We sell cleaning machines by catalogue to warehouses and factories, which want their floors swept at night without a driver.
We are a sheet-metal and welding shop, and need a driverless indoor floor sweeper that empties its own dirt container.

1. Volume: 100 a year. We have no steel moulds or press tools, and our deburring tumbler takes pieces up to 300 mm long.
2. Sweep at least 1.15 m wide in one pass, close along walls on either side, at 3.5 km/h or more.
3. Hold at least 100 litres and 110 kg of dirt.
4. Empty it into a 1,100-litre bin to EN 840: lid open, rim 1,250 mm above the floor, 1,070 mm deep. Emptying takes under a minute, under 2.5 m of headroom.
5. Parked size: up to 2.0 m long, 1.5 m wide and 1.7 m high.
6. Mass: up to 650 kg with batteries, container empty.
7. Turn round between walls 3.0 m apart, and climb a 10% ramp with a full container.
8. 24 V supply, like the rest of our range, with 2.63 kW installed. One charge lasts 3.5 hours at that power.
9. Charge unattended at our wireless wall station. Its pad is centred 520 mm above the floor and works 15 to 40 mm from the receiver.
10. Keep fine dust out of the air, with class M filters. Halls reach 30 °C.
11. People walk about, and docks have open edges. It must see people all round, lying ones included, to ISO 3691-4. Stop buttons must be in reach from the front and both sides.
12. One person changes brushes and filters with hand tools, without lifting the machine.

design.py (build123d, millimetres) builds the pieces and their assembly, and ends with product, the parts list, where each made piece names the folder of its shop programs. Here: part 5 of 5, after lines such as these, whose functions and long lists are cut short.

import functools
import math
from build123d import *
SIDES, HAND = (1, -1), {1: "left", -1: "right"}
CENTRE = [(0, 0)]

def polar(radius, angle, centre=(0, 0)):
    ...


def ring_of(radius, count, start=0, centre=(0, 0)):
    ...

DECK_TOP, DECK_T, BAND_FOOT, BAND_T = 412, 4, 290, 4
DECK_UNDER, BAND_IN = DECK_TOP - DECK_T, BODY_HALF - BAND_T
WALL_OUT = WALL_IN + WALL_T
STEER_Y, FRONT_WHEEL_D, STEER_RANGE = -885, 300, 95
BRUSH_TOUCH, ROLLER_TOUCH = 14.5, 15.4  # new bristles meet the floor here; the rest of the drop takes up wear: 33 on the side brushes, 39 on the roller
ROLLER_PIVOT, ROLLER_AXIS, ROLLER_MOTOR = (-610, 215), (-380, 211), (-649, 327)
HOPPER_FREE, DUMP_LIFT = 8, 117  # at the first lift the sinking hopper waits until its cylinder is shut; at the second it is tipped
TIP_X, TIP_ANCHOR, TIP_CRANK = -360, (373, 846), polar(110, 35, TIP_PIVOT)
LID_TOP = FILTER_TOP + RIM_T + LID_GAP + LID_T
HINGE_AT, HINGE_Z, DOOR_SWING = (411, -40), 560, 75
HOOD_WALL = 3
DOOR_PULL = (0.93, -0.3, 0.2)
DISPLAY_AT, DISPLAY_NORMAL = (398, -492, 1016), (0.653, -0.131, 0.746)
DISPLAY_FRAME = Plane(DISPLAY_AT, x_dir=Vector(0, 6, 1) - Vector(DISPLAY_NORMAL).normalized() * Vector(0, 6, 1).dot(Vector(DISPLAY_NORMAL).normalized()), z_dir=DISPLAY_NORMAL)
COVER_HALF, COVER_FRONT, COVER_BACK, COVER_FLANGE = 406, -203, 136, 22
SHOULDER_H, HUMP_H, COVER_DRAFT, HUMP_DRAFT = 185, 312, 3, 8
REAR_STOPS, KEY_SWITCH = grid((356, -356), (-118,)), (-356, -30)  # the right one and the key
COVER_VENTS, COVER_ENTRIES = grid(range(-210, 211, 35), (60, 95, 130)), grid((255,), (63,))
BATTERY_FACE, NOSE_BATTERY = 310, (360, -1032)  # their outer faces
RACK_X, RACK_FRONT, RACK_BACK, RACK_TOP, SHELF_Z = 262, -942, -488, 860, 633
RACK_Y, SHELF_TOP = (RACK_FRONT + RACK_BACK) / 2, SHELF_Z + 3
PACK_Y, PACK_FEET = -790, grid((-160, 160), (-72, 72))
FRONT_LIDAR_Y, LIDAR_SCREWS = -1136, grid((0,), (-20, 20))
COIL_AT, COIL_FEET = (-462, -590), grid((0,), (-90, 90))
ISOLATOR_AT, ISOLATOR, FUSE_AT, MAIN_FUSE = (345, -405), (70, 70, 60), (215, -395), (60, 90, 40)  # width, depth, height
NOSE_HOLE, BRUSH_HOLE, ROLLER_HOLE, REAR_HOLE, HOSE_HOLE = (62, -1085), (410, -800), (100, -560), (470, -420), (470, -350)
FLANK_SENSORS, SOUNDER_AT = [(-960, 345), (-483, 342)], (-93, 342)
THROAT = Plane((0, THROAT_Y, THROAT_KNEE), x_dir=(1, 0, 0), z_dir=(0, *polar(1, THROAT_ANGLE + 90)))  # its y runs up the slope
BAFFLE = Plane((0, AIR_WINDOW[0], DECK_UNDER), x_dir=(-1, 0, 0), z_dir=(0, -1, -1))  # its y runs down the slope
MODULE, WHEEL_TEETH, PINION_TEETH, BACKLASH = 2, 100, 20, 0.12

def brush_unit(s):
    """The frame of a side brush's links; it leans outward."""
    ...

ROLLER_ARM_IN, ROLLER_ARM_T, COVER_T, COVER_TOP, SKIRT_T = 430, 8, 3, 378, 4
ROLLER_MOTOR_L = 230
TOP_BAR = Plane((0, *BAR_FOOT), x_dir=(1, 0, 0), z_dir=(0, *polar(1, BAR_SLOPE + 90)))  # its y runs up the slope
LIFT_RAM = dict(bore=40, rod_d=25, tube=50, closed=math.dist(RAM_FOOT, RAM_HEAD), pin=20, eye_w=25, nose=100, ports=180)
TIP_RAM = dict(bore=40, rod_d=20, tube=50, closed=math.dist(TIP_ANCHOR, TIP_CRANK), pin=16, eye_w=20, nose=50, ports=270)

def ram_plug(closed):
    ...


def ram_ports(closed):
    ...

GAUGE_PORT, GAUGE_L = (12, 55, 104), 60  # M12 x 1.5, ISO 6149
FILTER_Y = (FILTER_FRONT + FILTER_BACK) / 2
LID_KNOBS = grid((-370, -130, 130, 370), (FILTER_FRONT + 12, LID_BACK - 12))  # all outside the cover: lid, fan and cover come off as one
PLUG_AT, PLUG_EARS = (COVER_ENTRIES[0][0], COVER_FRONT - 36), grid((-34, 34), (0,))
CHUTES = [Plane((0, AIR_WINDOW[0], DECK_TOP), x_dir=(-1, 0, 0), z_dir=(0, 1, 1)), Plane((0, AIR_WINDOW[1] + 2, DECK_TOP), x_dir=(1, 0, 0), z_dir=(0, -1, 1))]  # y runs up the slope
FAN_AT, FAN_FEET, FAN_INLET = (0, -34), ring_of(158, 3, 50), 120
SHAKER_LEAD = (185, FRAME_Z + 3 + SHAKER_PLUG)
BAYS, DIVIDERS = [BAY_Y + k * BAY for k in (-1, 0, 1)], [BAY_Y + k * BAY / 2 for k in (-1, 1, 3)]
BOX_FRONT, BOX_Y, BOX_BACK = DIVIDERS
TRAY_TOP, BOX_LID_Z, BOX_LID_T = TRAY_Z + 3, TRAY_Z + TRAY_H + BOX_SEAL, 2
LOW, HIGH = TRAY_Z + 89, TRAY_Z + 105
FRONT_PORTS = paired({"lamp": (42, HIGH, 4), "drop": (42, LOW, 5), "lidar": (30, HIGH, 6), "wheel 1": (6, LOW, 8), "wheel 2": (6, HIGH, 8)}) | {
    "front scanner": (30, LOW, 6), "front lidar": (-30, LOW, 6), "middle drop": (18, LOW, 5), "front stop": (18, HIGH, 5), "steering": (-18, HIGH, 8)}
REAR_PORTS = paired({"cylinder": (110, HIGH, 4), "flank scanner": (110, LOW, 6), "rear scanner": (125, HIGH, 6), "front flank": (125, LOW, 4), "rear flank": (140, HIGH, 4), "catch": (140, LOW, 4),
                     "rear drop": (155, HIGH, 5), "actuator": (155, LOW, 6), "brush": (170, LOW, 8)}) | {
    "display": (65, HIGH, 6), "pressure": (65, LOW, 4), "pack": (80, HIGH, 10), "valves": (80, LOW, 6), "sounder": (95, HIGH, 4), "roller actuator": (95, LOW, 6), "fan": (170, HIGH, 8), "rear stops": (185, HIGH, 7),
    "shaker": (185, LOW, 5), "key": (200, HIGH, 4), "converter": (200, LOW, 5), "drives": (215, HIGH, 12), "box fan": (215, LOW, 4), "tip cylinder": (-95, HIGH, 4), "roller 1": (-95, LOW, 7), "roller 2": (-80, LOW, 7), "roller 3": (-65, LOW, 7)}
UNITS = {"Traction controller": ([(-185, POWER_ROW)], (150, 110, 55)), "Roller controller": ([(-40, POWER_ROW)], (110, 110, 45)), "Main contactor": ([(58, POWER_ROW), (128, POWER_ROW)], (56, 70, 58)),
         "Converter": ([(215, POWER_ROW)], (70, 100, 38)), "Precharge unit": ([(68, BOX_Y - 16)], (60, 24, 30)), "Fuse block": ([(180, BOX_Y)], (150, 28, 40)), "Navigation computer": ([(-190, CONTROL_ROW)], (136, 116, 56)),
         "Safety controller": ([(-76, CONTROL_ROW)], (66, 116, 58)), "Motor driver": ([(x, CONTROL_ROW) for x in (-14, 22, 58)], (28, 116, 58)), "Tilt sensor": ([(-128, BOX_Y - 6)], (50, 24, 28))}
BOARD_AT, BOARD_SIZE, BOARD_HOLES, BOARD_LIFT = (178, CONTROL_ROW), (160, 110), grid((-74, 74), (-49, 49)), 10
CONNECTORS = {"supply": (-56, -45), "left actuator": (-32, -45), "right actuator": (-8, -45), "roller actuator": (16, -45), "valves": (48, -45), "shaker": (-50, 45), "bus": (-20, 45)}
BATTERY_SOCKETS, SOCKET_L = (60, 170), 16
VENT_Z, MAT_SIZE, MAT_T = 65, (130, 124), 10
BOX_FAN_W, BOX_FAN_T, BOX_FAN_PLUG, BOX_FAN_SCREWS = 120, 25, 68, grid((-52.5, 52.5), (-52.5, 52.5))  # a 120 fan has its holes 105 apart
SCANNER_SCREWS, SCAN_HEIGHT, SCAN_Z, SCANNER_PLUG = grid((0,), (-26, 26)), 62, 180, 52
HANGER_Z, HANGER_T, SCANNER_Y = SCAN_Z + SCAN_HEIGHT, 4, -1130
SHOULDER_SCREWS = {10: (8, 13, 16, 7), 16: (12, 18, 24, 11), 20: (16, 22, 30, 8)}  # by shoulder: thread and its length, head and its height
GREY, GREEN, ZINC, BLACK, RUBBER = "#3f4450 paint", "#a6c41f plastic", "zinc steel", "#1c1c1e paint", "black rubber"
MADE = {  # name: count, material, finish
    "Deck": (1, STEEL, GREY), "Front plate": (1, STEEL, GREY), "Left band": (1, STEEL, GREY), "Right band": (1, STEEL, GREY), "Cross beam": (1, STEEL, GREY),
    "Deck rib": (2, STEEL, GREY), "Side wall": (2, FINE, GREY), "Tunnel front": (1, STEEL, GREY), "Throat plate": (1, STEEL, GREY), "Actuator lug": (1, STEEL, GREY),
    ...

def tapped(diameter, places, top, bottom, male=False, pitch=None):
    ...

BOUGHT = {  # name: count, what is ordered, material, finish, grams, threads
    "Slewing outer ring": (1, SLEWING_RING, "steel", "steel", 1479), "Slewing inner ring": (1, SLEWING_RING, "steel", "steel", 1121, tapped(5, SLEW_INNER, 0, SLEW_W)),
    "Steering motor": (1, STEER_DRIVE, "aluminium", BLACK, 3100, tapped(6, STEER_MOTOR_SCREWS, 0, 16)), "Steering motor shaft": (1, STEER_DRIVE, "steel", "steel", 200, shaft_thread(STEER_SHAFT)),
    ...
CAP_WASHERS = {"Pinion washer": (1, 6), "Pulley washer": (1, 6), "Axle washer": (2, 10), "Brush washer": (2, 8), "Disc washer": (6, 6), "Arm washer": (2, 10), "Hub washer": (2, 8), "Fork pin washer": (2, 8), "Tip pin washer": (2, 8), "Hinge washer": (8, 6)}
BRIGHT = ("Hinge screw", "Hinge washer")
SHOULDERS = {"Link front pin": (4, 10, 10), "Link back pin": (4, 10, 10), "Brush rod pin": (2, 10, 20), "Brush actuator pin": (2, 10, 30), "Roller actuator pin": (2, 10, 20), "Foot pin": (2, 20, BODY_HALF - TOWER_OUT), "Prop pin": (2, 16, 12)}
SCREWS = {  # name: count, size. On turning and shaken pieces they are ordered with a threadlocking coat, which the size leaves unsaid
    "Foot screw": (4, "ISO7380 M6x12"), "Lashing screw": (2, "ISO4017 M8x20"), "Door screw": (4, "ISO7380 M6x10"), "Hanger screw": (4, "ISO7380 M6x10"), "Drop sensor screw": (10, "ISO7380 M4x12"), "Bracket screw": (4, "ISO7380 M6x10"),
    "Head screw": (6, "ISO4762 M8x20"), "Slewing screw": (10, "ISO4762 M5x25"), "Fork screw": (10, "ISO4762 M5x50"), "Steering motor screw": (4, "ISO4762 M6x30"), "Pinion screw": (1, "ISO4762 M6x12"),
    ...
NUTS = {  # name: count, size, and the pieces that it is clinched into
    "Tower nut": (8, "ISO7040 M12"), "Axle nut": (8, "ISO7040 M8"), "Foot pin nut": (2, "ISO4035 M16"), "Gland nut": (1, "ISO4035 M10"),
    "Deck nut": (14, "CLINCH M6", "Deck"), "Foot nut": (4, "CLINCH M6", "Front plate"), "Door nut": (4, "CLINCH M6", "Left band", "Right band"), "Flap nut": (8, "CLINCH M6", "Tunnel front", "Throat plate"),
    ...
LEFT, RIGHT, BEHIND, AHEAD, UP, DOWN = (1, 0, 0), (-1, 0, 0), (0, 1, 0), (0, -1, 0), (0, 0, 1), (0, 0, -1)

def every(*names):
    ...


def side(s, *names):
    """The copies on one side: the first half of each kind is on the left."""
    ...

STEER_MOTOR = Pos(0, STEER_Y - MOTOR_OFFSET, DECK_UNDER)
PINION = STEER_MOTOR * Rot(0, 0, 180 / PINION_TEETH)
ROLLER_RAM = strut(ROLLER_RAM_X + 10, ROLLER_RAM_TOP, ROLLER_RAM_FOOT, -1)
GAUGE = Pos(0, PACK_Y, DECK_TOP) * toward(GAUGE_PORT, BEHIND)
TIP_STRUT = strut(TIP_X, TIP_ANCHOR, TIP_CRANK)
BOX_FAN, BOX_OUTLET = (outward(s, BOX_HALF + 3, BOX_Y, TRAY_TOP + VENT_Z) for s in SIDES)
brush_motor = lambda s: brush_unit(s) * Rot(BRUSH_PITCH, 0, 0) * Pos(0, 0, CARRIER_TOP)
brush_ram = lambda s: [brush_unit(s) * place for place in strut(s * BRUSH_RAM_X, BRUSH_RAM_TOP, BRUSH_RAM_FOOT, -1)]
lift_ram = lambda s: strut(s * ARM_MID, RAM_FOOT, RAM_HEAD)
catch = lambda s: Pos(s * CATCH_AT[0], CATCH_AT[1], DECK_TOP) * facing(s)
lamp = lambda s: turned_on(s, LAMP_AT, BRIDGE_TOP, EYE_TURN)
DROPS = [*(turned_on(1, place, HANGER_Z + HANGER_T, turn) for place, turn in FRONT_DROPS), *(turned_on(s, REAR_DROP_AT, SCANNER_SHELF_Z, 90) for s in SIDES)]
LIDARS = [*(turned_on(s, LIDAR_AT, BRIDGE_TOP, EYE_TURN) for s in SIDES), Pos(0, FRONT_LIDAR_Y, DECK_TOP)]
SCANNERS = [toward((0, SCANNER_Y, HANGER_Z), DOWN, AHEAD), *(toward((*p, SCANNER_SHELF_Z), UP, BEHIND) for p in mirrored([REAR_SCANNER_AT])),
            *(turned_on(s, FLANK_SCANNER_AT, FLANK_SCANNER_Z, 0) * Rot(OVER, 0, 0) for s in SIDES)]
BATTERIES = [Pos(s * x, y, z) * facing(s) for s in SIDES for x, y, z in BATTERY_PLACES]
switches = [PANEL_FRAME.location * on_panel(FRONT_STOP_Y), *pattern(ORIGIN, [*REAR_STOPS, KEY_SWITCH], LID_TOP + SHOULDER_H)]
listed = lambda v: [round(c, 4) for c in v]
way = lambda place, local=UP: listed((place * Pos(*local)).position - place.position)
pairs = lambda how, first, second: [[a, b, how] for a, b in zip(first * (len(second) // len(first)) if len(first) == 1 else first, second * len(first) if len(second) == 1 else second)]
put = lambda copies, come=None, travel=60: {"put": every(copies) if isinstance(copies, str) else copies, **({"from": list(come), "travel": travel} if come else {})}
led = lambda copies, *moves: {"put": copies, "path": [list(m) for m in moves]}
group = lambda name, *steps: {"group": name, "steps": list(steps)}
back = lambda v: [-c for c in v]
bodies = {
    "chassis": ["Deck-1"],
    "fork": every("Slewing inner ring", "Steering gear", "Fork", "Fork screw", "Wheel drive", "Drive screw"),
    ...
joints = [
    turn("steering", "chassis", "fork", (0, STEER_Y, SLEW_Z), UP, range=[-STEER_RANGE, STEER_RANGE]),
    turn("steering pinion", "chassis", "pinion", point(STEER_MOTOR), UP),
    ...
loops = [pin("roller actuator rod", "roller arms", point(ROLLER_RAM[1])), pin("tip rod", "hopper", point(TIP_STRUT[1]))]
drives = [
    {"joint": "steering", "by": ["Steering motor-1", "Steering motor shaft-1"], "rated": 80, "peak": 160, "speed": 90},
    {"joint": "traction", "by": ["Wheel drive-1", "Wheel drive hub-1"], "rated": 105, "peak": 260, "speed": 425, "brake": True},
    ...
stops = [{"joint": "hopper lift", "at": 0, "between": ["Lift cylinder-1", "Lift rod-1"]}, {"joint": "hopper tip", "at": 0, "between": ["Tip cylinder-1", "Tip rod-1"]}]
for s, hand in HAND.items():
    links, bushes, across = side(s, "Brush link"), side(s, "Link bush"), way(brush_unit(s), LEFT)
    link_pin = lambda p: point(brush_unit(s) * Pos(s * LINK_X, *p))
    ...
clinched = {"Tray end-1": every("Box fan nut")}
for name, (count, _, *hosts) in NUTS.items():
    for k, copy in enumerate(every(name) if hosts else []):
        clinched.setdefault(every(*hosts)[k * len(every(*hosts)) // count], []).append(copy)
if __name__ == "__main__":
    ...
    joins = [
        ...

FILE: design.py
        *pairs("weld", ["Electronics tray-1"], every("Tray end")), ["Cover gasket-1", "Electronics cover-1", "glue"], ["Belt skid-1", "Belt guard-1", "weld"], ["Pin clip-1", "Cheek pin-1", "clamp"],
        ["Front pane-1", "Bulkhead-1", "glue"], ["Mouth seal-1", "Throat plate-1", "glue"], *pairs("glue", ["Centre panel-1"], every("Chin block", "Crown block", "Panel rib")), *pairs("glue", ["Buffer rod-1"], every("Buffer")),
        *[[rib, end, "glue"] for rib in every("Panel rib") for end in every("Chin block", "Crown block")],
        *pairs("glue", ["Left hood door-1"], ["Left eye-1"] + side(1, "Door stiffener", "Strike plate", "Door shoe", "Display gasket")),
        *pairs("glue", ["Right hood door-1"], ["Right eye-1"] + side(-1, "Door stiffener", "Strike plate", "Door shoe", "Display gasket")),
        *pairs("glue", every("Display gasket"), every("Display", "Blanking plate")), *pairs("press", ["Shaker frame-1"], every("Cartridge")), ["Frame gasket-1", "Tube sheet-1", "glue"],
        *pairs("press", every("Shaft bush"), every("Side wall")), ["Crank pin-1", "Roller crank-1", "press"],
        *[[host, copy, "press"] for host, copies in clinched.items() for copy in copies],
        *[[bush, every("Brush link")[k // 2], "press"] for k, bush in enumerate(every("Link bush"))],
        *[join for s, hub in zip(SIDES, every("Idler hub", "Drive hub")) for join in (
            *pairs("press", side(s, "Lift arm"), side(s, "Pivot bush")), *pairs("press", [hub], side(s, "Drive pin")), *pairs("press", side(s, "Tower"), side(s, "Tower dowel")),
            *pairs("press", side(s, "Rear hub"), side(s, "Wheel bearing outer ring")), *pairs("press", side(s, "Bearing housing"), side(s, "Roller bearing outer ring")))],
    ]

    def with_nuts(host, press, come, travel=60):
        """A sheet gets its self-clinching nuts from one side, and then goes in."""
        return [group(f"{host} with nuts", put([host]), put(clinched[host], press, 20)), put([f"@{host} with nuts"], come, travel)]

    def bearings(kind, s, housing, spacer):
        (inner_1, inner_2), (outer_1, outer_2) = side(s, f"{kind} bearing inner ring"), side(s, f"{kind} bearing outer ring")
        return [put(side(s, housing)), put([inner_1, outer_1], (-s, 0, 0)), put(side(s, spacer), (s, 0, 0), 80), put([inner_2, outer_2], (s, 0, 0))]

    def side_steps(s):
        """Rear wheel and side brush."""
        hand, out, across, up = HAND[s], (s, 0, 0), way(brush_unit(s), (-s, 0, 0)), way(brush_motor(s))
        on = lambda *names: side(s, *names)
        return [
            put(on("Stub axle"), out), put(on("Axle screw"), out), put(on("Axle nut"), back(out)), group(f"{hand} hub", *bearings("Wheel", s, "Rear hub", "Wheel spacer")), put([f"@{hand} hub"], out, 120),
            put(on("Axle washer"), out), put(on("Axle bolt"), out), put(on("Rear rim", "Rear tyre"), out, 150), put(on("Rear wheel bolt"), out),
            *[step for k in (0, 1) for step in (group(f"{hand} link {k + 1}", put(on("Brush link")[k : k + 1]), put(on("Link bush")[2 * k : 2 * k + 2], across)), put([f"@{hand} link {k + 1}"], across))],
            put(on("Link back pin"), across), put(on("Brush actuator", "Brush actuator rod"), way(brush_unit(s)), 250), put(on("Actuator spacer"), AHEAD), put(on("Brush actuator pin"), across), put(on("Brush rod pin"), across),
            group(f"{hand} brush head", put(on("Brush carrier")), put(on("Brush motor", "Brush motor shaft"), up, 240), put(on("Brush motor screw"), back(up)), put(on("Brush key"), way(brush_motor(s), LEFT)),
                  put(on("Brush guard"), up, 220), put(on("Guard screw"), up, 100)),
            put([f"@{hand} brush head"], way(brush_unit(s), DOWN), 250), led(on("Link front pin"), [90 * c for c in across], (0, 0, -400)),
            put(on("Brush hub"), back(up)), put(on("Brush washer"), back(up)), put(on("Brush screw"), back(up)), put(on("Side brush"), back(up)), put(on("Disc washer"), back(up)), put(on("Disc screw"), back(up)),
        ]

    def cover_steps(s):
        out = (s, 0, 0)
        return [group(f"{HAND[s]} cover", put(side(s, "Roller cover")), put(side(s, "Skirt nut"), back(out), 20), put(side(s, "Side skirt"), out), put(side(s, "Skirt strip"), out), put(side(s, "Skirt screw"), out)),
                {**led([f"@{HAND[s]} cover"], (s * 77, 0, -92), (s * 300, 0, 0)), "turn": {"at": [s * WALL_OUT, 0, COVER_TOP], "axis": [0, -s, 0], "angle": 40}},  # it swings in under the band
                put(side(s, "Star knob"), out)]

    def door_steps(s):
        hand, out, pull = HAND[s], (s, 0, 0), (s * DOOR_PULL[0], *DOOR_PULL[1:])
        inside = (-s * DISPLAY_NORMAL[0], *back(DISPLAY_NORMAL[1:]))
        return [put(side(s, "Door catch"), UP), put(side(s, "Catch screw"), UP), put(side(s, "Door rest"), UP), put(side(s, "Rest screw"), UP), put(side(s, "Casing screw"), out),
                group(f"{hand} hood door", put(every(f"{hand.title()} hood door")), put(every(f"{hand.title()} eye"), pull), put(side(s, "Strike plate", "Door shoe"), back(out)), put(side(s, "Door stiffener"), back(out)),
                      put(side(s, "Hinge leaf", "Hinge wing"), back(out)), put(side(s, "Wing screw"), back(out)), put(side(s, "Display gasket"), inside), put("Display" if s > 0 else "Blanking plate", inside)),
                led([f"@{hand} hood door"], [70 * c for c in pull], (0, -80, 0), [600 * c for c in pull]),
                put(side(s, "Hinge washer"), out, 20), put(side(s, "Hinge screw"), out, 40), put(every(f"{hand.title()} lower door"), out, 150), put(side(s, "Door screw"), out)]

    each_side = lambda steps: [step for s in SIDES for step in steps(s, (s, 0, 0))]
    # The nuts are pressed into the flat blanks, and each weldment is welded and coated before anything is fitted to it; the order shows neither
    order = [
        put("Deck"), put("Deck nut", DOWN, 20), put("Cross beam", DOWN, 150), put("Deck rib", DOWN, 150), *with_nuts("Front plate-1", BEHIND, AHEAD), put("Side wall", DOWN, 400),
        *with_nuts("Tunnel front-1", BEHIND, DOWN, 400), put("Baffle", DOWN, 400), *with_nuts("Throat plate-1", AHEAD, way(BAFFLE.location, BEHIND), 400), put("Actuator lug", DOWN, 150), put("Axle yoke", UP, 350),
        *each_side(lambda s, out: [put(side(s, "Axle pad"), back(out)), put(side(s, "Scanner shelf"), BEHIND), put(side(s, "Cheek plate"), out)]),
        *with_nuts("Left band-1", RIGHT, LEFT, 200), *with_nuts("Right band-1", LEFT, RIGHT, 200), *each_side(lambda s, out: [put(side(s, "Brush bracket"), way(brush_unit(s)), 300)]), put("Bulkhead", UP), put("Post", AHEAD),
        group("casing", put("Filter casing"), *each_side(lambda s, out: [put(side(s, "Hinge nut", "Casing nut"), back(out), 20)]), put("Stay nut", BEHIND, 20)), put(["@casing"], UP),
        led(["Front chute-1"], (0, 10, 0), (0, 0, 600)), put("Dust chute", CHUTES[1].y_dir, 400), *with_nuts("Tube sheet-1", DOWN, BEHIND, 450), put("Filter back", BEHIND), *with_nuts("Filter rim-1", DOWN, UP),
        put("Deck grommet", UP, 20), put("Post foot", DOWN), put("Foot screw", AHEAD), put("Front pane", BEHIND), put("Mouth seal", way(THROAT.location, DOWN)),
        # sensors
        put(["Lidar-3"], UP, 200), put(every("Lidar screw")[4:], DOWN), *each_side(lambda s, out: [put(side(s, "Flank sensor"), back(out), 20)]), put("Sounder", RIGHT, 20),
        group("nose sensors", put("Scanner hanger"), put(every("Drop sensor")[:3], UP), put(every("Drop sensor screw")[:6], DOWN), put("Front scanner", DOWN), put(every("Scanner screw")[:2], UP)),
        put(["@nose sensors"], DOWN, 200), put("Hanger screw", AHEAD),
        # towers: the dowels place each one before its nuts are tightened
        *each_side(lambda s, out: [put(side(s, "Tower"), BEHIND, 200), put(side(s, "Tower dowel"), back(out)), put(side(s, "Tower screw"), back(out)), put(side(s, "Tower nut"), out),
                                   put(side(s, "Tower boss"), out), put(side(s, "Pivot plate"), back(out)), put(side(s, "Boss screw"), out), put(side(s, "Service prop"), back(out)), put(side(s, "Prop pin", "Prop knob"), back(out)),
                                   put(side(s, "Tower strip"), UP, 400), put(side(s, "Strip screw"), out), put(side(s, "Lashing lug"), out), put(side(s, "Lashing screw"), out)]),
        put(every("Drop sensor")[3:] + every("Rear scanner"), BEHIND, 250), put(every("Scanner screw")[2:6] + every("Drop sensor screw")[6:], DOWN),
        put("Top stud", UP), put("Cheek pin", RIGHT, 35), put("Pin clip", (0, *polar(1, 295)), 30),
        # roller
        *each_side(lambda s, out: [put(side(s, "Shaft bush"), out)]),
        put(every("Roller actuator", "Roller actuator rod"), DOWN, 300), put(["Roller actuator pin-1"], LEFT), put("Roller crank", DOWN, 200), put(["Roller actuator pin-2"], LEFT),
        put("Cross shaft", LEFT, 1000), put("Crank pin", DOWN), *each_side(lambda s, out: [put(side(s, "Shaft spacer"), out)]),
        *cover_steps(-1), led(["Drive arm-1"], (-20, 0, 0), (0, 0, -400)), put(side(-1, "Arm washer"), RIGHT), put(side(-1, "Arm screw"), RIGHT),
        led(every("Roller motor", "Roller motor shaft"), (70, 0, 0), (0, -27, 0), (0, 0, -400)), led(["Clamp plate-1"], (-45, 0, 0), (0, 0, -400)), led(every("Roller motor screw"), (-35, 0, 0), (0, 0, -400)),
        put("Motor key", BEHIND, 20), led(["Motor pulley-1"], (-26.5, 0, 0), (0, 0, -400)), led(["Pulley washer-1"], (-10, 0, 0), (0, 0, -400)), led(["Pulley screw-1"], (-20, 0, 0), (0, 0, -400)),
        group("drive bearing", *bearings("Roller", -1, "Bearing housing", "Hub spacer")), put(["@drive bearing"], RIGHT, 200), put(side(-1, "Housing screw"), RIGHT),
        group("drive hub", put("Drive hub"), put(side(-1, "Drive pin"), LEFT)), put(["@drive hub"], LEFT, 200), put("Pulley key", AHEAD, 20),
        led(["Roller pulley-1"], (-26, 0, 0), (0, 0, -400)), put(side(-1, "Hub washer"), RIGHT), put(side(-1, "Hub screw"), RIGHT),
        {"put": ["Belt-1"], "in_place": "wound"},  # it is endless: rolled on with the motor slid in, then tightened by the motor's slots
        put("Guard post", RIGHT, 20), group("belt case", put("Belt guard"), put("Belt skid", LEFT)), led(["@belt case"], (-15, 0, 0), (0, 0, -105), (-300, 0, 0)), put("Belt guard screw", RIGHT, 20),
        led(["Roller-1"], (72, 0, 0), (0, 0, -74), (900, 0, 0)), *cover_steps(1),  # it slides in from the left on its bristles, under the band, as at every change
        group("idler", *bearings("Roller", 1, "Bearing housing", "Hub spacer"), put("Idler arm", RIGHT, 100), put(side(1, "Housing screw"), LEFT), put("Idler hub", RIGHT, 150), put(side(1, "Drive pin"), RIGHT),
              put(side(1, "Hub washer"), LEFT), put(side(1, "Hub screw"), LEFT)),
        put(["@idler"], LEFT, 250), put(side(1, "Arm washer"), LEFT), put(side(1, "Arm screw"), LEFT),
        *[step for s, come in zip(SIDES, (AHEAD, BEHIND)) for step in (put(side(s, "Flap"), come, 20), put(side(s, "Flap strip"), come, 20), put(side(s, "Flap screw"), come, 20))],
        *each_side(lambda s, out: [group(f"{HAND[s]} flank scanner", put(side(s, "Scanner bracket")), put(side(s, "Flank scanner"), DOWN), put(every("Scanner screw")[7 - s : 9 - s], UP)),
                                   put([f"@{HAND[s]} flank scanner"], out, 150), put(side(s, "Bracket screw"), out)]),
        # steering
        group("steering unit", put("Steering head"), put(every("Slewing outer ring", "Slewing inner ring"), DOWN), put("Slewing screw", DOWN), put(every("Steering motor", "Steering motor shaft"), UP, 100),
              put("Steering motor screw", DOWN), put("Pinion key", way(PINION, LEFT)), put("Steering gear", DOWN), put("Steering pinion", DOWN), put("Pinion washer", DOWN), put("Pinion screw", DOWN),
              put("Fork", DOWN), put("Fork screw", DOWN), put(every("Wheel drive", "Wheel drive hub"), LEFT, 300), put("Drive screw", RIGHT), put(every("Front rim", "Front tyre"), LEFT, 160), put("Front wheel bolt", LEFT)),
        put(["@steering unit"], DOWN, 600), put("Head screw", UP), *side_steps(1), *side_steps(-1),
        # hopper and lift
        group("hopper", put("Hopper pan"), put("Hopper roof", UP), *each_side(lambda s, out: [put(side(s, "Hopper side"), out)]), put("Tip crank", UP), put("Hopper tube", LEFT, 850),
              *each_side(lambda s, out: [put(side(s, "Hopper boss"), out)])),
        group("lift frame", put(["Lift arm-1"]), put("Cross tube", RIGHT), put(["Lift arm-2"], RIGHT), put("Anchor lug", AHEAD), put(every("Tip cylinder", "Tip rod"), way(TIP_STRUT[0], RIGHT), 300),
              put(["Tip pin-1"], LEFT), put(["Tip pin washer-1"], RIGHT, 30), put(["Tip pin screw-1"], RIGHT, 40),
              *each_side(lambda s, out: [put(side(s, "Pivot bush"), back(out)), put(side(s, "Lift cylinder", "Lift rod"), AHEAD, 150), put(side(s, "Fork pin"), back(out)),
                                         put(side(s, "Fork pin washer"), out), put(side(s, "Fork pin screw"), out)])),
        put(["@hopper"], BEHIND, 600), put(["@lift frame"], BEHIND, 500), put(every("Thrust ring")[::2], UP), put(every("Thrust ring")[1::2], LEFT),
        *each_side(lambda s, out: [put(side(s, "Pivot pin"), out), put(side(s, "Pivot screw"), out), put(side(s, "Long foot spacer", "Short foot spacer"), BEHIND, 100),
                                   put(side(s, "Foot pin nut"), BEHIND, 200), put(side(s, "Foot pin"), out, 130)]),
        *[led([f"{name}-2"], (x, 0, 0), (0, 0, 200), (0, 300, 0)) for name, x in (("Tip pin", 60), ("Tip pin washer", -30), ("Tip pin screw", -40))],
        put("Power pack", UP, 200), put("Pack screw", UP), put("Pressure sensor", BEHIND),
        # filter, batteries and electronics
        put("Cable gland", AHEAD), put("Gland nut", BEHIND), put("Shaker mount", UP, 150), led(["Frame gasket-1"], (0, 10, 0), (0, 0, 200)),
        group("shaker", put("Shaker frame"), put("Shaker motor", UP), put("Shaker screw", DOWN)), led(["@shaker"], (0, 0, 10), (0, 10, 0), (0, 0, 200)), put("Frame screw", UP),
        put("Cartridge", UP, 400), put("Lid spacer", UP), put("Lid gasket", UP), put("Hood stay", AHEAD), put("Stay screw", AHEAD),
        group("rack", put("Battery shelf"), put("Strap nut", DOWN, 20), put("Rack wall", DOWN), put("Rack brace", DOWN), put("Rack divider", UP), put("Rack spine", UP, 250), put("Rack top", UP), put("Sensor bridge", UP), put("Stop arch", UP), put("Stop seat", UP),
              put("Rubber mount", UP), put("Mount screw", DOWN), put(every("Lidar")[:2] + every("Eye lamp"), UP), put(every("Lidar screw")[:4] + every("Lamp screw"), DOWN, 30)),
        put(["@rack"], UP, 500), *each_side(lambda s, out: [led(side(-s, "Rack screw"), (0, 0, 20), (0, -120, 0), (s * 400, 0, 0))]),
        put(every("Isolator", "Main fuse"), UP), put("Isolator screw", UP), put("Charging coil", UP, 250), put("Coil screw", UP),
        group("fan end", put(["Tray end-1"]), put("Box fan nut", RIGHT, 20)),
        group("electronics", put("Electronics tray"), put(clinched["Electronics tray-1"], DOWN, 20), put(["@fan end"], UP, 150), put(["Tray end-2"], UP, 150), put("Front entry plate", AHEAD), put(every("Left entry plate", "Right entry plate"), BEHIND),
              put(every(*UNITS), UP, 120), put("Unit screw", UP), put("Standoff", UP), put("IO board", UP, 120), put("Board screw", UP)),
        put(["@electronics"], UP, 200), put("Cover post", UP), put("Vent mat", RIGHT), put("Box fan", LEFT), put("Box fan screw", LEFT),
        # hood
        group("centre panel", put("Centre panel"), put("Chin block", BEHIND), put("Crown block", DOWN), put("Panel rib", (0, 0.8, 0.1), 1300)),
        put(["@centre panel"], UP, 400), *each_side(lambda s, out: [led(side(-s, "Chin screw"), (0, 30, 0), (s * 600, 0, 0)), led(side(-s, "Crown screw"), (0, -30, 0), (0, 0, -90), (s * 600, 0, 0))]),
        put(["Stop button-1"], way(switches[0])), led(["Contact block-1"], [20 * c for c in way(switches[0], DOWN)], (0, 0, -110), (700, 0, 0)),
        group("box cover", put("Electronics cover"), put("Cover gasket", DOWN)), led(["@box cover"], (0, 0, 8), (850, 0, 0)), put("Tray screw", UP, 20),
        *each_side(lambda s, out: [put(side(s, "Battery"), out, 520), put(side(s, "Battery strap"), out, 40), put(side(s, "Battery screw"), out)]), put("Strap foot screw", UP, 25),
        group("buffer rod", put("Buffer rod"), put(["Buffer-1"], LEFT, 400), put(["Buffer-2"], RIGHT, 400)), put(["@buffer rod"], AHEAD, 100), *each_side(lambda s, out: [put(side(s, "Rod screw"), out)]),
        put("Top bar", way(TOP_BAR.location)), put("Bar screw", way(TOP_BAR.location)),
        # Lid, fan and cover slide in from behind as one, and out again for the cartridges, after eight knobs and one plug
        group("rear cover", put("Rear cover"), put(every("Stop button")[1:] + ["Key switch-1"], UP), put(every("Contact block")[1:], DOWN)),
        group("lid", put("Filter lid"), put(clinched["Filter lid-1"], DOWN, 20), put(every("Fan housing", "Fan impeller"), UP), put("Fan screw", UP), put("Lid plug", UP), put("Plug screw", UP),
              put(["@rear cover"], UP, 400), put("Cover screw", UP)),
        led(["@lid"], (0, 0, 8), (0, 750, 0)), *[led([copy], (0, 0, 25), *([(0, 400, 0)] if y > 0 else [(0, -30, 0), (math.copysign(600, x), 0, 0)])) for copy, (x, y) in zip(every("Lid knob"), LID_KNOBS)],
        *door_steps(1), *door_steps(-1),
    ]

    def cable(d, *stations, finish=RUBBER):
        """A cable or hose through corner points, each rounded to 3.5 d. A body's name stands before the points that it carries."""
        body, points = "chassis", []
        for station in stations:
            if isinstance(station, str):
                body = station
            else:
                points.append((body, Vector(station)))
        runs = [(b - a).normalized() for (_, a), (_, b) in zip(points, points[1:])]
        through = [(*points[0], runs[0])]
        for (body, corner), come, go in zip(points[1:], runs, runs[1:]):
            leg = 3.5 * d * math.tan(math.radians(come.get_angle(go)) / 2)
            through += [(body, corner - come * leg, come), (body, corner + go * leg, go)] if leg > 1 else [(body, corner, go)]
        return {"d": d, "finish": finish, "through": [[body, listed(at), listed(run)] for body, at, run in [*through, (*points[-1], runs[-1])]]}

    def terminal(name, across, k=0, row=0):
        places, size = UNITS[name]
        return places[k][0] + across, places[k][1] + row, TRAY_TOP + size[2]

    def on_board(name):
        return BOARD_AT[0] + CONNECTORS[name][0], BOARD_AT[1] + CONNECTORS[name][1], TRAY_TOP + BOARD_LIFT + 1.6

    def jumper(d, start, end, z):
        return cable(d, start, (*start[:2], z), (*end[:2], z), end, finish="red rubber")

    def falling(port, start, y, down_to):
        """The diameter and the first corners of a cable: from a terminal through its port in the electronics box, and down at y: ahead of it between the batteries, or behind the rack."""
        x, level, d = (FRONT_PORTS | REAR_PORTS)[port]
        inside = BOX_FRONT + 30 if y < BOX_Y else BOX_BACK - 30
        return [d, start, (*start[:2], level), (x, inside, level), (x, y, level), (x, y, down_to)]

    def through(hole, s, aside, z0, z1):
        """Down through a grommet of the deck."""
        return [(s * (hole[0] + aside[0]), hole[1] + aside[1], z) for z in (z0, z1)]

    def at(place, *local):
        return (place * Pos(*local)).position

    def into(place, end, z, reach=26):
        """Into a plug that looks along the place's -x."""
        return [at(place, -end - reach, 0, z), at(place, -end, 0, z)]

    def onto(place):
        """Into a drop sensor's plug."""
        return [at(place, -12, 0, 80), at(place, -12, 0, 48)]

    def aft(port, s, aside, z):
        """From the box to the channel under the deck, between side wall and band."""
        return [*falling(port, next(safety), -365, 590 + aside[1]), *through(REAR_HOLE, s, aside, 590 + aside[1], z)]

    def into_band(s, place, z):
        return [(s * (BAND_IN - 26), place[0], z), (s * (BAND_IN - 26), place[0], place[1] + 22)]

    def over_pivot(k, port):
        """Up the right tower to a clip, in a free bow round the lift pivot, which only slackens as the arms rise, and down the arm to the tip cylinder."""
        x, y = -452 - 8.5 * k, 150 + 10 * k
        return [(-442, y, 500), (-442, y, 1000), (x, 140, 1110), "lift arms", (x, 84, 1494), (x, 196, 1494), (x, 410, 1170), (x + 10, 385, 1020), "tip cylinder", at(TIP_STRUT[0], 0, x + 10 - TIP_X, port), at(TIP_STRUT[0], 0, -41, port)]

    SOCKET_X, LINK_LOOP, (LOWER, UPPER) = BATTERY_FACE + SOCKET_L, BATTERY_FACE + 60, (SHELF_TOP + z for z in BATTERY_SOCKETS)
    UNDER_STOP, ENTRY_Z, UNDER_SHELF = LID_TOP + SHOULDER_H - HOOD_WALL - 46, LID_TOP + COVER_ENTRIES[0][1], SHELF_Z - 18
    FUSED = {name: terminal("Fuse block", 19 * k - 66) for k, name in enumerate(("feed", "traction", "roller", "pack", 0, 1, 2, "board"))}
    MAIN = {name: (FUSE_AT[0] + x, FUSE_AT[1], DECK_TOP + MAIN_FUSE[2]) for name, x in (("coil", -23), ("converter", -15), ("drives", 0), ("feed", 16))}
    POLES = [(ISOLATOR_AT[0] + x, ISOLATOR_AT[1], DECK_TOP + ISOLATOR[2]) for x in (-24, 0, 22)]
    safety = (terminal("Safety controller", x, row=row) for row in (-7.5, -2.5, 2.5, 7.5) for x in range(-26, 27, 6))  # their sockets, taken in turn
    computer = (terminal("Navigation computer", x) for x in range(-56, 60, 16))
    plug_in = lambda x: [(PLUG_AT[0] + x, PLUG_AT[1] - 50, LID_TOP + 20), (PLUG_AT[0] + x, PLUG_AT[1] - 12, LID_TOP + 20)]
    plug_out = lambda x, z: [(PLUG_AT[0] + x, y, ENTRY_Z + z) for y in (PLUG_AT[1] + 11, COVER_FRONT + 25)]
    # Leads of 12 are flat twin 2 x 25 mm2 and those of 10 twin 2 x 10 mm2, drawn round; ties and clips are left off
    # Rails, all from eight 24 V 60 Ah batteries in parallel. Each has its protection board and a 40 A fuse, so that no link or feed carries more than 160 A.
    # The two feeds meet at the hand isolator, beside the main fuse: 160 A to the drives, 15 A to the converter, 50 A from the charging coil.
    #   24 V power, 110 A, behind two contactors in series. The safety controller closes the second after precharging, reads both mirror contacts, and drops both. Then the fuse block:
    #     traction controller, 100 A: wheel motor 900 W (three cores of 16 mm2, and a lead for brake and encoder, through the hollow steering axis), steering motor 200 W with its encoder
    #     roller controller, 50 A: roller motor 750 W (three cores of 10 mm2).  Motor drivers 1 to 3, 20 A each: right and left brush motors 150 W, fan 250 W.  Power pack, 60 A: 800 W, by its own start relay
    #     IO board, 15 A, up to 29.2 V at the end of a charge: three lift actuators (H-bridges, and three more cores each for the potentiometer), shaker 40 W, four valve coils and the start relay (MOSFETs)
    #   24 V control, 10 A, from the isolated converter, which the key switch turns off:
    #     the box's fan, 5 W, which runs whenever the converter does
    #     navigation computer: three lidars, display, and by CAN the controllers, drivers, batteries and IO board (one leg of the bus is drawn
    #     safety controller: three stop buttons (two channels, at their contact blocks), two door switches, five scanners, four flank sensors, five drop sensors, the three cylinders' position sensors,
    #       the pressure sensor and the tilt sensor; it drives the contactors, safe torque off, the two eye lamps and the sounder.
    #       It allows only creep speed in reverse or with the hopper up, and the hopper to close only while the rear scanners see its bay empty.
    #       It weighs the hopper between 15 and 25 degrees of lift, and lets it go no higher with over 115 kg in it, or on a floor that slopes by over 1.5 degrees
    cables = [
        *[cable(12, (s * SOCKET_X, a, z), (s * LINK_LOOP, a, z), (s * LINK_LOOP, b, z), (s * SOCKET_X, b, z), finish="red rubber") for s in SIDES for a, b, z in ((*BAYS[:2], UPPER), (*BAYS[1:], LOWER))],
        *[cable(12, at(place, SOCKET_L, 0, BATTERY_SOCKETS[1]), at(place, 60, 0, BATTERY_SOCKETS[1]), (s * 420, BAYS[0], 590), (s * 385, BAYS[0], LOWER), (s * SOCKET_X, BAYS[0], LOWER), finish="red rubber")
          for s, place in zip(SIDES, BATTERIES[::4])],
        cable(12, (SOCKET_X, BAYS[2], UPPER), (LINK_LOOP, BAYS[2], UPPER), (*POLES[2][:2], 700), POLES[2], finish="red rubber"),
        cable(12, (-SOCKET_X, BAYS[2], UPPER), (-LINK_LOOP, BAYS[2], UPPER), (-LINK_LOOP, -335, 720), (POLES[1][0], -335, 720), (*POLES[1][:2], 650), POLES[1], finish="red rubber"),
        jumper(12, POLES[0], MAIN["feed"], 520),
        cable(10, (COIL_AT[0] + 4, COIL_AT[1] + 50, 550), (COIL_AT[0] + 4, FUSE_AT[1], 550), (*MAIN["coil"][:2], 550), MAIN["coil"], finish="red rubber"),
        cable(*falling("drives", terminal("Main contactor", 16), *MAIN["drives"][1:]), finish="red rubber"),
        cable(*falling("converter", terminal("Converter", -20), *MAIN["converter"][1:]), finish="red rubber"),
        jumper(12, terminal("Main contactor", -18), terminal("Main contactor", 18, 1), 1002), jumper(12, terminal("Main contactor", -16, 1), FUSED["feed"], 985),
        jumper(4, terminal("Main contactor", 7, 1), terminal("Precharge unit", 0), 957), jumper(4, terminal("Precharge unit", -20), terminal("Fuse block", -57), 942),
        jumper(10, FUSED["roller"], terminal("Roller controller", 40), 966), jumper(12, FUSED["traction"], terminal("Traction controller", 62), 1004),
        *[jumper(5, FUSED[k], terminal("Motor driver", -7, k), 960 + 6 * k) for k in range(3)], jumper(5, FUSED["board"], on_board("supply"), 944),
        jumper(5, terminal("Converter", 0), next(computer), 1007), jumper(5, terminal("Converter", 12), next(safety), 1001),
        *[jumper(4, next(safety), end, 957) for end in (terminal("Main contactor", 0), terminal("Main contactor", -3, 1), terminal("Precharge unit", -10), terminal("Traction controller", -40), terminal("Tilt sensor", 0))],
        jumper(4, next(computer), terminal("Traction controller", -55), 957), jumper(4, next(computer), on_board("bus"), 1007),
        cable(*falling("box fan", terminal("Converter", -8), -465, 0)[:-1], (320, -465, LOW), (320, BOX_Y + BOX_FAN_PLUG + 70, LOW),
              *(at(BOX_FAN, BOX_FAN_PLUG + ahead, LOW - TRAY_TOP - VENT_Z, BOX_FAN_T + MAT_T - 8) for ahead in (25, 0)), finish="red rubber"),
        # drives
        *[cable(*falling(f"{HAND[way_round]} wheel {k + 1}", terminal("Traction controller", 12 * k + 24 * (way_round > 0) - 10), STEER_Y + 6 - 12 * k, 620), "fork", (6 * way_round, STEER_Y + 6 - 12 * k, 322 - 10 * k),
                (-40, STEER_Y + way_round * 80, 322 - 10 * k), (-126, STEER_Y + way_round * (56 + 10 * k), 300), (-126, STEER_Y + way_round * (4 + 8 * k), 262), (-126, STEER_Y + way_round * (4 + 8 * k), 208), finish="orange rubber")
          for way_round in SIDES for k in (0, 1)],
        cable(*falling("steering", terminal("Traction controller", 42), -925, 800), (0, -925, 700), (0, -925, DECK_UNDER + 169), at(STEER_MOTOR, 0, 37.5, 169), finish="orange rubber"),
        *[cable(*falling(f"roller {k + 1}", terminal("Roller controller", -40 + 12 * k), -455, 490), *through(ROLLER_HOLE, -1, (9 - 9 * k, 0), 490, 345),
                "roller arms", (-110 + 9 * (k - 1), y, z), (ROLLER_MOTOR_L - ROLLER_ARM_IN, y, z), finish="orange rubber") for k, (y, z) in enumerate(ring_of(6, 3, 0, ROLLER_MOTOR))],
        cable(*falling("pack", FUSED["pack"], -440, 585), (-110, PACK_Y, 585), (-110, PACK_Y, DECK_TOP + 122), finish="red rubber"),
        cable(*falling("valves", on_board("valves"), -458, 570), (10, -690, UNDER_SHELF), (10, PACK_Y + 26, UNDER_SHELF), (10, PACK_Y + 26, DECK_TOP + 176)),
        cable(*falling("pressure", next(safety), -468, GAUGE.position.Z), at(GAUGE, 0, 0, GAUGE_L + 40), at(GAUGE, 0, 0, GAUGE_L), finish="yellow rubber"),
        *[cable(*falling(f"{HAND[s]} brush", terminal("Motor driver", 4, k), -452, 520), (s * 175, -530, 520), (s * 405, -690, 520), *through(BRUSH_HOLE, s, (-7, -3), 520, 350), (s * 440, -870, 305),
                f"{HAND[s]} carrier", at(brush_motor(s), 0, 75, 154), at(brush_motor(s), 0, 35.5, 154), finish="orange rubber") for s, k in ((1, 1), (-1, 0))],
        *[cable(*falling(f"{HAND[s]} actuator", on_board(f"{HAND[s]} actuator"), -458, 540), (s * 160, -540, 540), (s * 320, -680, 540), f"{HAND[s]} actuator", *into(brush_ram(s)[0], 57, 37)) for s in SIDES],
        cable(*falling("roller actuator", on_board("roller actuator"), -458, 490), *through(ROLLER_HOLE, 1, (0, 0), 490, 360), "roller actuator", *into(ROLLER_RAM[0], 57, 37)),
        cable(*falling("shaker", on_board("shaker"), -385, SHAKER_LEAD[1]), (SHAKER_LEAD[0], -215, SHAKER_LEAD[1]), (100, FILTER_Y, SHAKER_LEAD[1]), (40, FILTER_Y, SHAKER_LEAD[1])),
        # to the lid's plug, and on from there under the cover
        *[cable(*falling(port, start, -440, 0)[:-1], *plug_in(pole), finish=f"{colour} rubber")
          for port, start, pole, colour in (("fan", terminal("Motor driver", 4, 2), -14, "orange"), ("rear stops", next(safety), 0, "yellow"), ("key", terminal("Converter", 24), 12, "yellow"))],

        cable(8, *plug_out(0, -6), (220, -100, 1070), (130, FAN_AT[1], 1070), (54, FAN_AT[1], 1070), finish="orange rubber"),
        *[cable(5, *plug_out(x, z), (0.85 * button[0], COVER_FRONT + 25, ENTRY_Z + z), (*button, ENTRY_Z + z), (*button, UNDER_STOP), finish="yellow rubber")
          for x, z, button in ((6, 3, REAR_STOPS[0]), (-2, 8, REAR_STOPS[1]), (-6, 2, KEY_SWITCH))],
        # sensors and signals in front
        *[cable(*falling(f"{HAND[s]} lidar", next(computer), -975, 716), (s * 30, -1054, 716), (s * 200, -1054, 708), (s * 225, -1030, 708), *into(place, 44, 16, 20), finish="blue rubber") for s, place in zip(SIDES, LIDARS)],
        *[cable(*falling(f"{HAND[s]} lamp", next(safety), -985, 704), (s * 42, -1080, 704), *into(lamp(s), 20, 12), finish="yellow rubber") for s in SIDES],
        cable(*falling("front lidar", next(computer), -958, UNDER_SHELF), (-30, -1075, UNDER_SHELF), (-75, FRONT_LIDAR_Y, 520), *into(LIDARS[2], 44, 16, 31), finish="blue rubber"),
        cable(*falling("front scanner", next(safety), -958, UNDER_SHELF), *through(NOSE_HOLE, 1, (-6, 6), UNDER_SHELF, 330), (0, SCANNER_Y + 76, 290), *into(SCANNERS[0], SCANNER_PLUG, 22, 24), finish="yellow rubber"),
        *[cable(*falling(port, next(safety), -968, UNDER_SHELF - 10), *through(NOSE_HOLE, s, aside, UNDER_SHELF - 10, 360), *onto(place), finish="yellow rubber")
          for port, s, aside, place in zip(("left drop", "right drop", "middle drop"), (1, -1, 1), ((8, 0), (8, 0), (-4, -7)), DROPS)],
        cable(*falling("front stop", next(safety), -915, 925), at(switches[0], 0, 0, -85), at(switches[0], 0, 0, -52.4), finish="yellow rubber"),
        # at the sides and behind
        *[cable(*falling(f"{HAND[s]} catch", next(safety), -468, 480), (s * 142, -545, 480), (s * 380, -680, 480), at(catch(s), -30, 0, 40), at(catch(s), 10, 0, 40), finish="yellow rubber") for s in SIDES],
        *[cable(*falling(f"{HAND[s]} front flank", next(safety), -468, 500), (s * 127, -555, 500), (s * 425, -700, 500), *through(BRUSH_HOLE, s, (8, -4), 500, 388), *into_band(s, FLANK_SENSORS[0], 388), finish="yellow rubber") for s in SIDES],
        *[cable(*falling(f"{HAND[s]} flank scanner", next(safety), -458, 508), (s * 114, -575, 508), (s * 415, -715, 508), *through(BRUSH_HOLE, s, (2, 8), 508, 290), (s * 364, -715, 225), (s * 364, -690, 170),
                *into(place, SCANNER_PLUG, 22, 24), finish="yellow rubber") for s, place in zip(SIDES, SCANNERS[3:])],
        *[cable(*aft(f"{HAND[s]} rear flank", s, (4, -10), 388), *into_band(s, FLANK_SENSORS[1], 388), finish="yellow rubber") for s in SIDES],
        cable(*aft("sounder", 1, (10, 4), 396), (490, -380, 398), (490, -160, 398), *into_band(1, SOUNDER_AT, 396), finish="yellow rubber"),
        *[cable(*aft(f"{HAND[s]} rear scanner", s, (-8, -3), 340), (s * 462, 95, 340), (s * 456, 130, 290), (s * 456, 190, 200), *into(place, SCANNER_PLUG, 22, 50), finish="yellow rubber") for s, place in zip(SIDES, SCANNERS[1:])],
        *[cable(*aft(f"{HAND[s]} rear drop", s, (1, 0), 332), (s * 469, 95, 332), (s * 470, 150, 290), *onto(place), finish="yellow rubber") for s, place in zip(SIDES, DROPS[3:])],
        cable(*falling("display", next(computer), -310, 800), (409, -305, 740), (409, -260, 690), (409, HINGE_AT[1] - 4, 690), "left door",
              (410, HINGE_AT[1] - 4, 870), (414, -140, 870), (440, -240, 890), (440, -320, 900), at(DISPLAY_FRAME.location, 60, 0, -70), at(DISPLAY_FRAME.location, 60, 0, -29.6), finish="blue rubber"),
        # thermoplastic hoses for 3 l/min and 200 bar: two DN5 to each lift cylinder (least bend radius 35) and two DN4 to the tip cylinder (25), with the cylinders' position sensors beside them
        *[cable(10, (s * (6 + 12 * k) - 10, PACK_Y + 55, 460), (s * (6 + 12 * k) - 10, HOSE_HOLE[1] + 4 - 12 * k, 460), *through(HOSE_HOLE, s, (6.5, 4 - 12 * k), 460, 384 - 12 * k), (s * 477, 108 + 12 * k, 384 - 12 * k),
                (s * 477, 160 + 12 * k, 540), (s * 477, 210 + 40 * k, 660 + 80 * k), f"{HAND[s]} cylinder", *into(lift_ram(s)[0], 41, z, 50)) for s in SIDES for k, z in enumerate(ram_ports(LIFT_RAM["closed"]))],
        *[cable(8, (-34 - 10 * k, PACK_Y + 55, 474), (-34 - 10 * k, HOSE_HOLE[1] + 5 - 10 * k, 474), *through(HOSE_HOLE, -1, (-6, 5 - 10 * k), 474, 384 - 10 * k), (-464, 112 + 10 * k, 384 - 10 * k), *over_pivot(k + 1, z))
          for k, z in enumerate(ram_ports(TIP_RAM["closed"]))],
        *[cable(*aft(f"{HAND[s]} cylinder", s, (-4, 8), 358), (s * 464, 135, 358), (s * 464, 175, 540), (s * 464, 195, 640), f"{HAND[s]} cylinder", *into(lift_ram(s)[0], 41, ram_plug(LIFT_RAM["closed"])), finish="yellow rubber") for s in SIDES],
        cable(*aft("tip cylinder", -1, (8, 4), 350), (-470, 132, 350), *over_pivot(0, ram_plug(TIP_RAM["closed"])), finish="yellow rubber"),
    ]
    product = {
        "name": "ADLATUS SR1300 autonomous sweeper",
        "yearly": 100,
        "pieces": {
            **{name: {"folder": name.lower().replace(" ", "_"), "material": material, "finish": finish} for name, (_, material, finish) in MADE.items()},
            **{name: dict(zip(("bought", "material", "finish", "grams", "threads"), row[1:])) for name, row in BOUGHT.items()},
            **{name: {"bought": size, "finish": ZINC if name in BRIGHT else "blackened steel"} for name, (_, size) in SCREWS.items()},
            **{name: {"bought": row[1], "finish": ZINC} for name, row in NUTS.items()},
            **{name: {"bought": f"large washer ISO7093 M{bolt}", "material": "steel", "finish": ZINC if name in BRIGHT else "blackened steel"} for name, (_, bolt) in CAP_WASHERS.items()},
            **{name: {"bought": f"shoulder screw {d} x {length}, M{SHOULDER_SCREWS[d][0]}, ISO 7379", "material": "steel", "finish": "blackened steel",
                      "threads": tapped(SHOULDER_SCREWS[d][0], CENTRE, 0, -SHOULDER_SCREWS[d][1], True)} for name, (_, d, length) in SHOULDERS.items()},
        },
        "bodies": bodies,
        "joins": joins,
        "joints": joints,
        "stops": stops,
        "loops": loops,
        "couples": [{"follows": "steering pinion", "drive": "steering", "ratio": -WHEEL_TEETH / PINION_TEETH, "between": ["Steering pinion-1", "Steering gear-1"]},
                    {"follows": "roller motor", "drive": "roller spin", "between": ["Motor pulley-1", "Roller pulley-1"], "belt": "Belt-1"}],
        "rolls": {"along": list(AHEAD), "wheels": [["traction", "Front tyre-1"], ["left rear wheel", "Rear tyre-1"], ["right rear wheel", "Rear tyre-2"]], "driven_by": "traction"},
        "drives": drives,
        "tools": [{"on": "Hopper pan-1", "at": [0, 70, 200], "payload_kg": 110}],
        "cables": cables,
        "order": order,
        "show": [
            {"move": {"left brush lift": BRUSH_TOUCH, "right brush lift": BRUSH_TOUCH, "roller lift": -ROLLER_TOUCH}, "seconds": 0.6},
            {"move": {"traction": 240, "left brush spin": -720, "right brush spin": 720, "roller spin": -1080, "fan": 2160}, "seconds": 1.6, "steady": True},
            {"move": {"steering": 60, "left brush lift": 0, "right brush lift": 0, "roller lift": 0}, "seconds": 0.6},
            {"move": {"steering": 0}, "seconds": 0.3},
            {"move": {"hopper lift": DUMP_LIFT, "hopper tip": -DUMP_LIFT}, "seconds": 1.4},
            {"move": {"hopper tip": 0}, "seconds": 0.8},
            {"move": {"hopper tip": -DUMP_LIFT}, "seconds": 0.6},
            {"move": {"hopper lift": HOPPER_FREE, "hopper tip": -HOPPER_FREE}, "seconds": 0.9},
            {"move": {"hopper tip": 0}, "seconds": 0.2},
            {"move": {"hopper lift": 0}, "seconds": 0.2},
        ],
        "carries": [{"on": ["Hopper pan-1"], "newtons": 1080}],
        "spec": {"size": [1700, 1300, 1500], "grams": 485000, "volts": 24, "watts": 2630},
    }
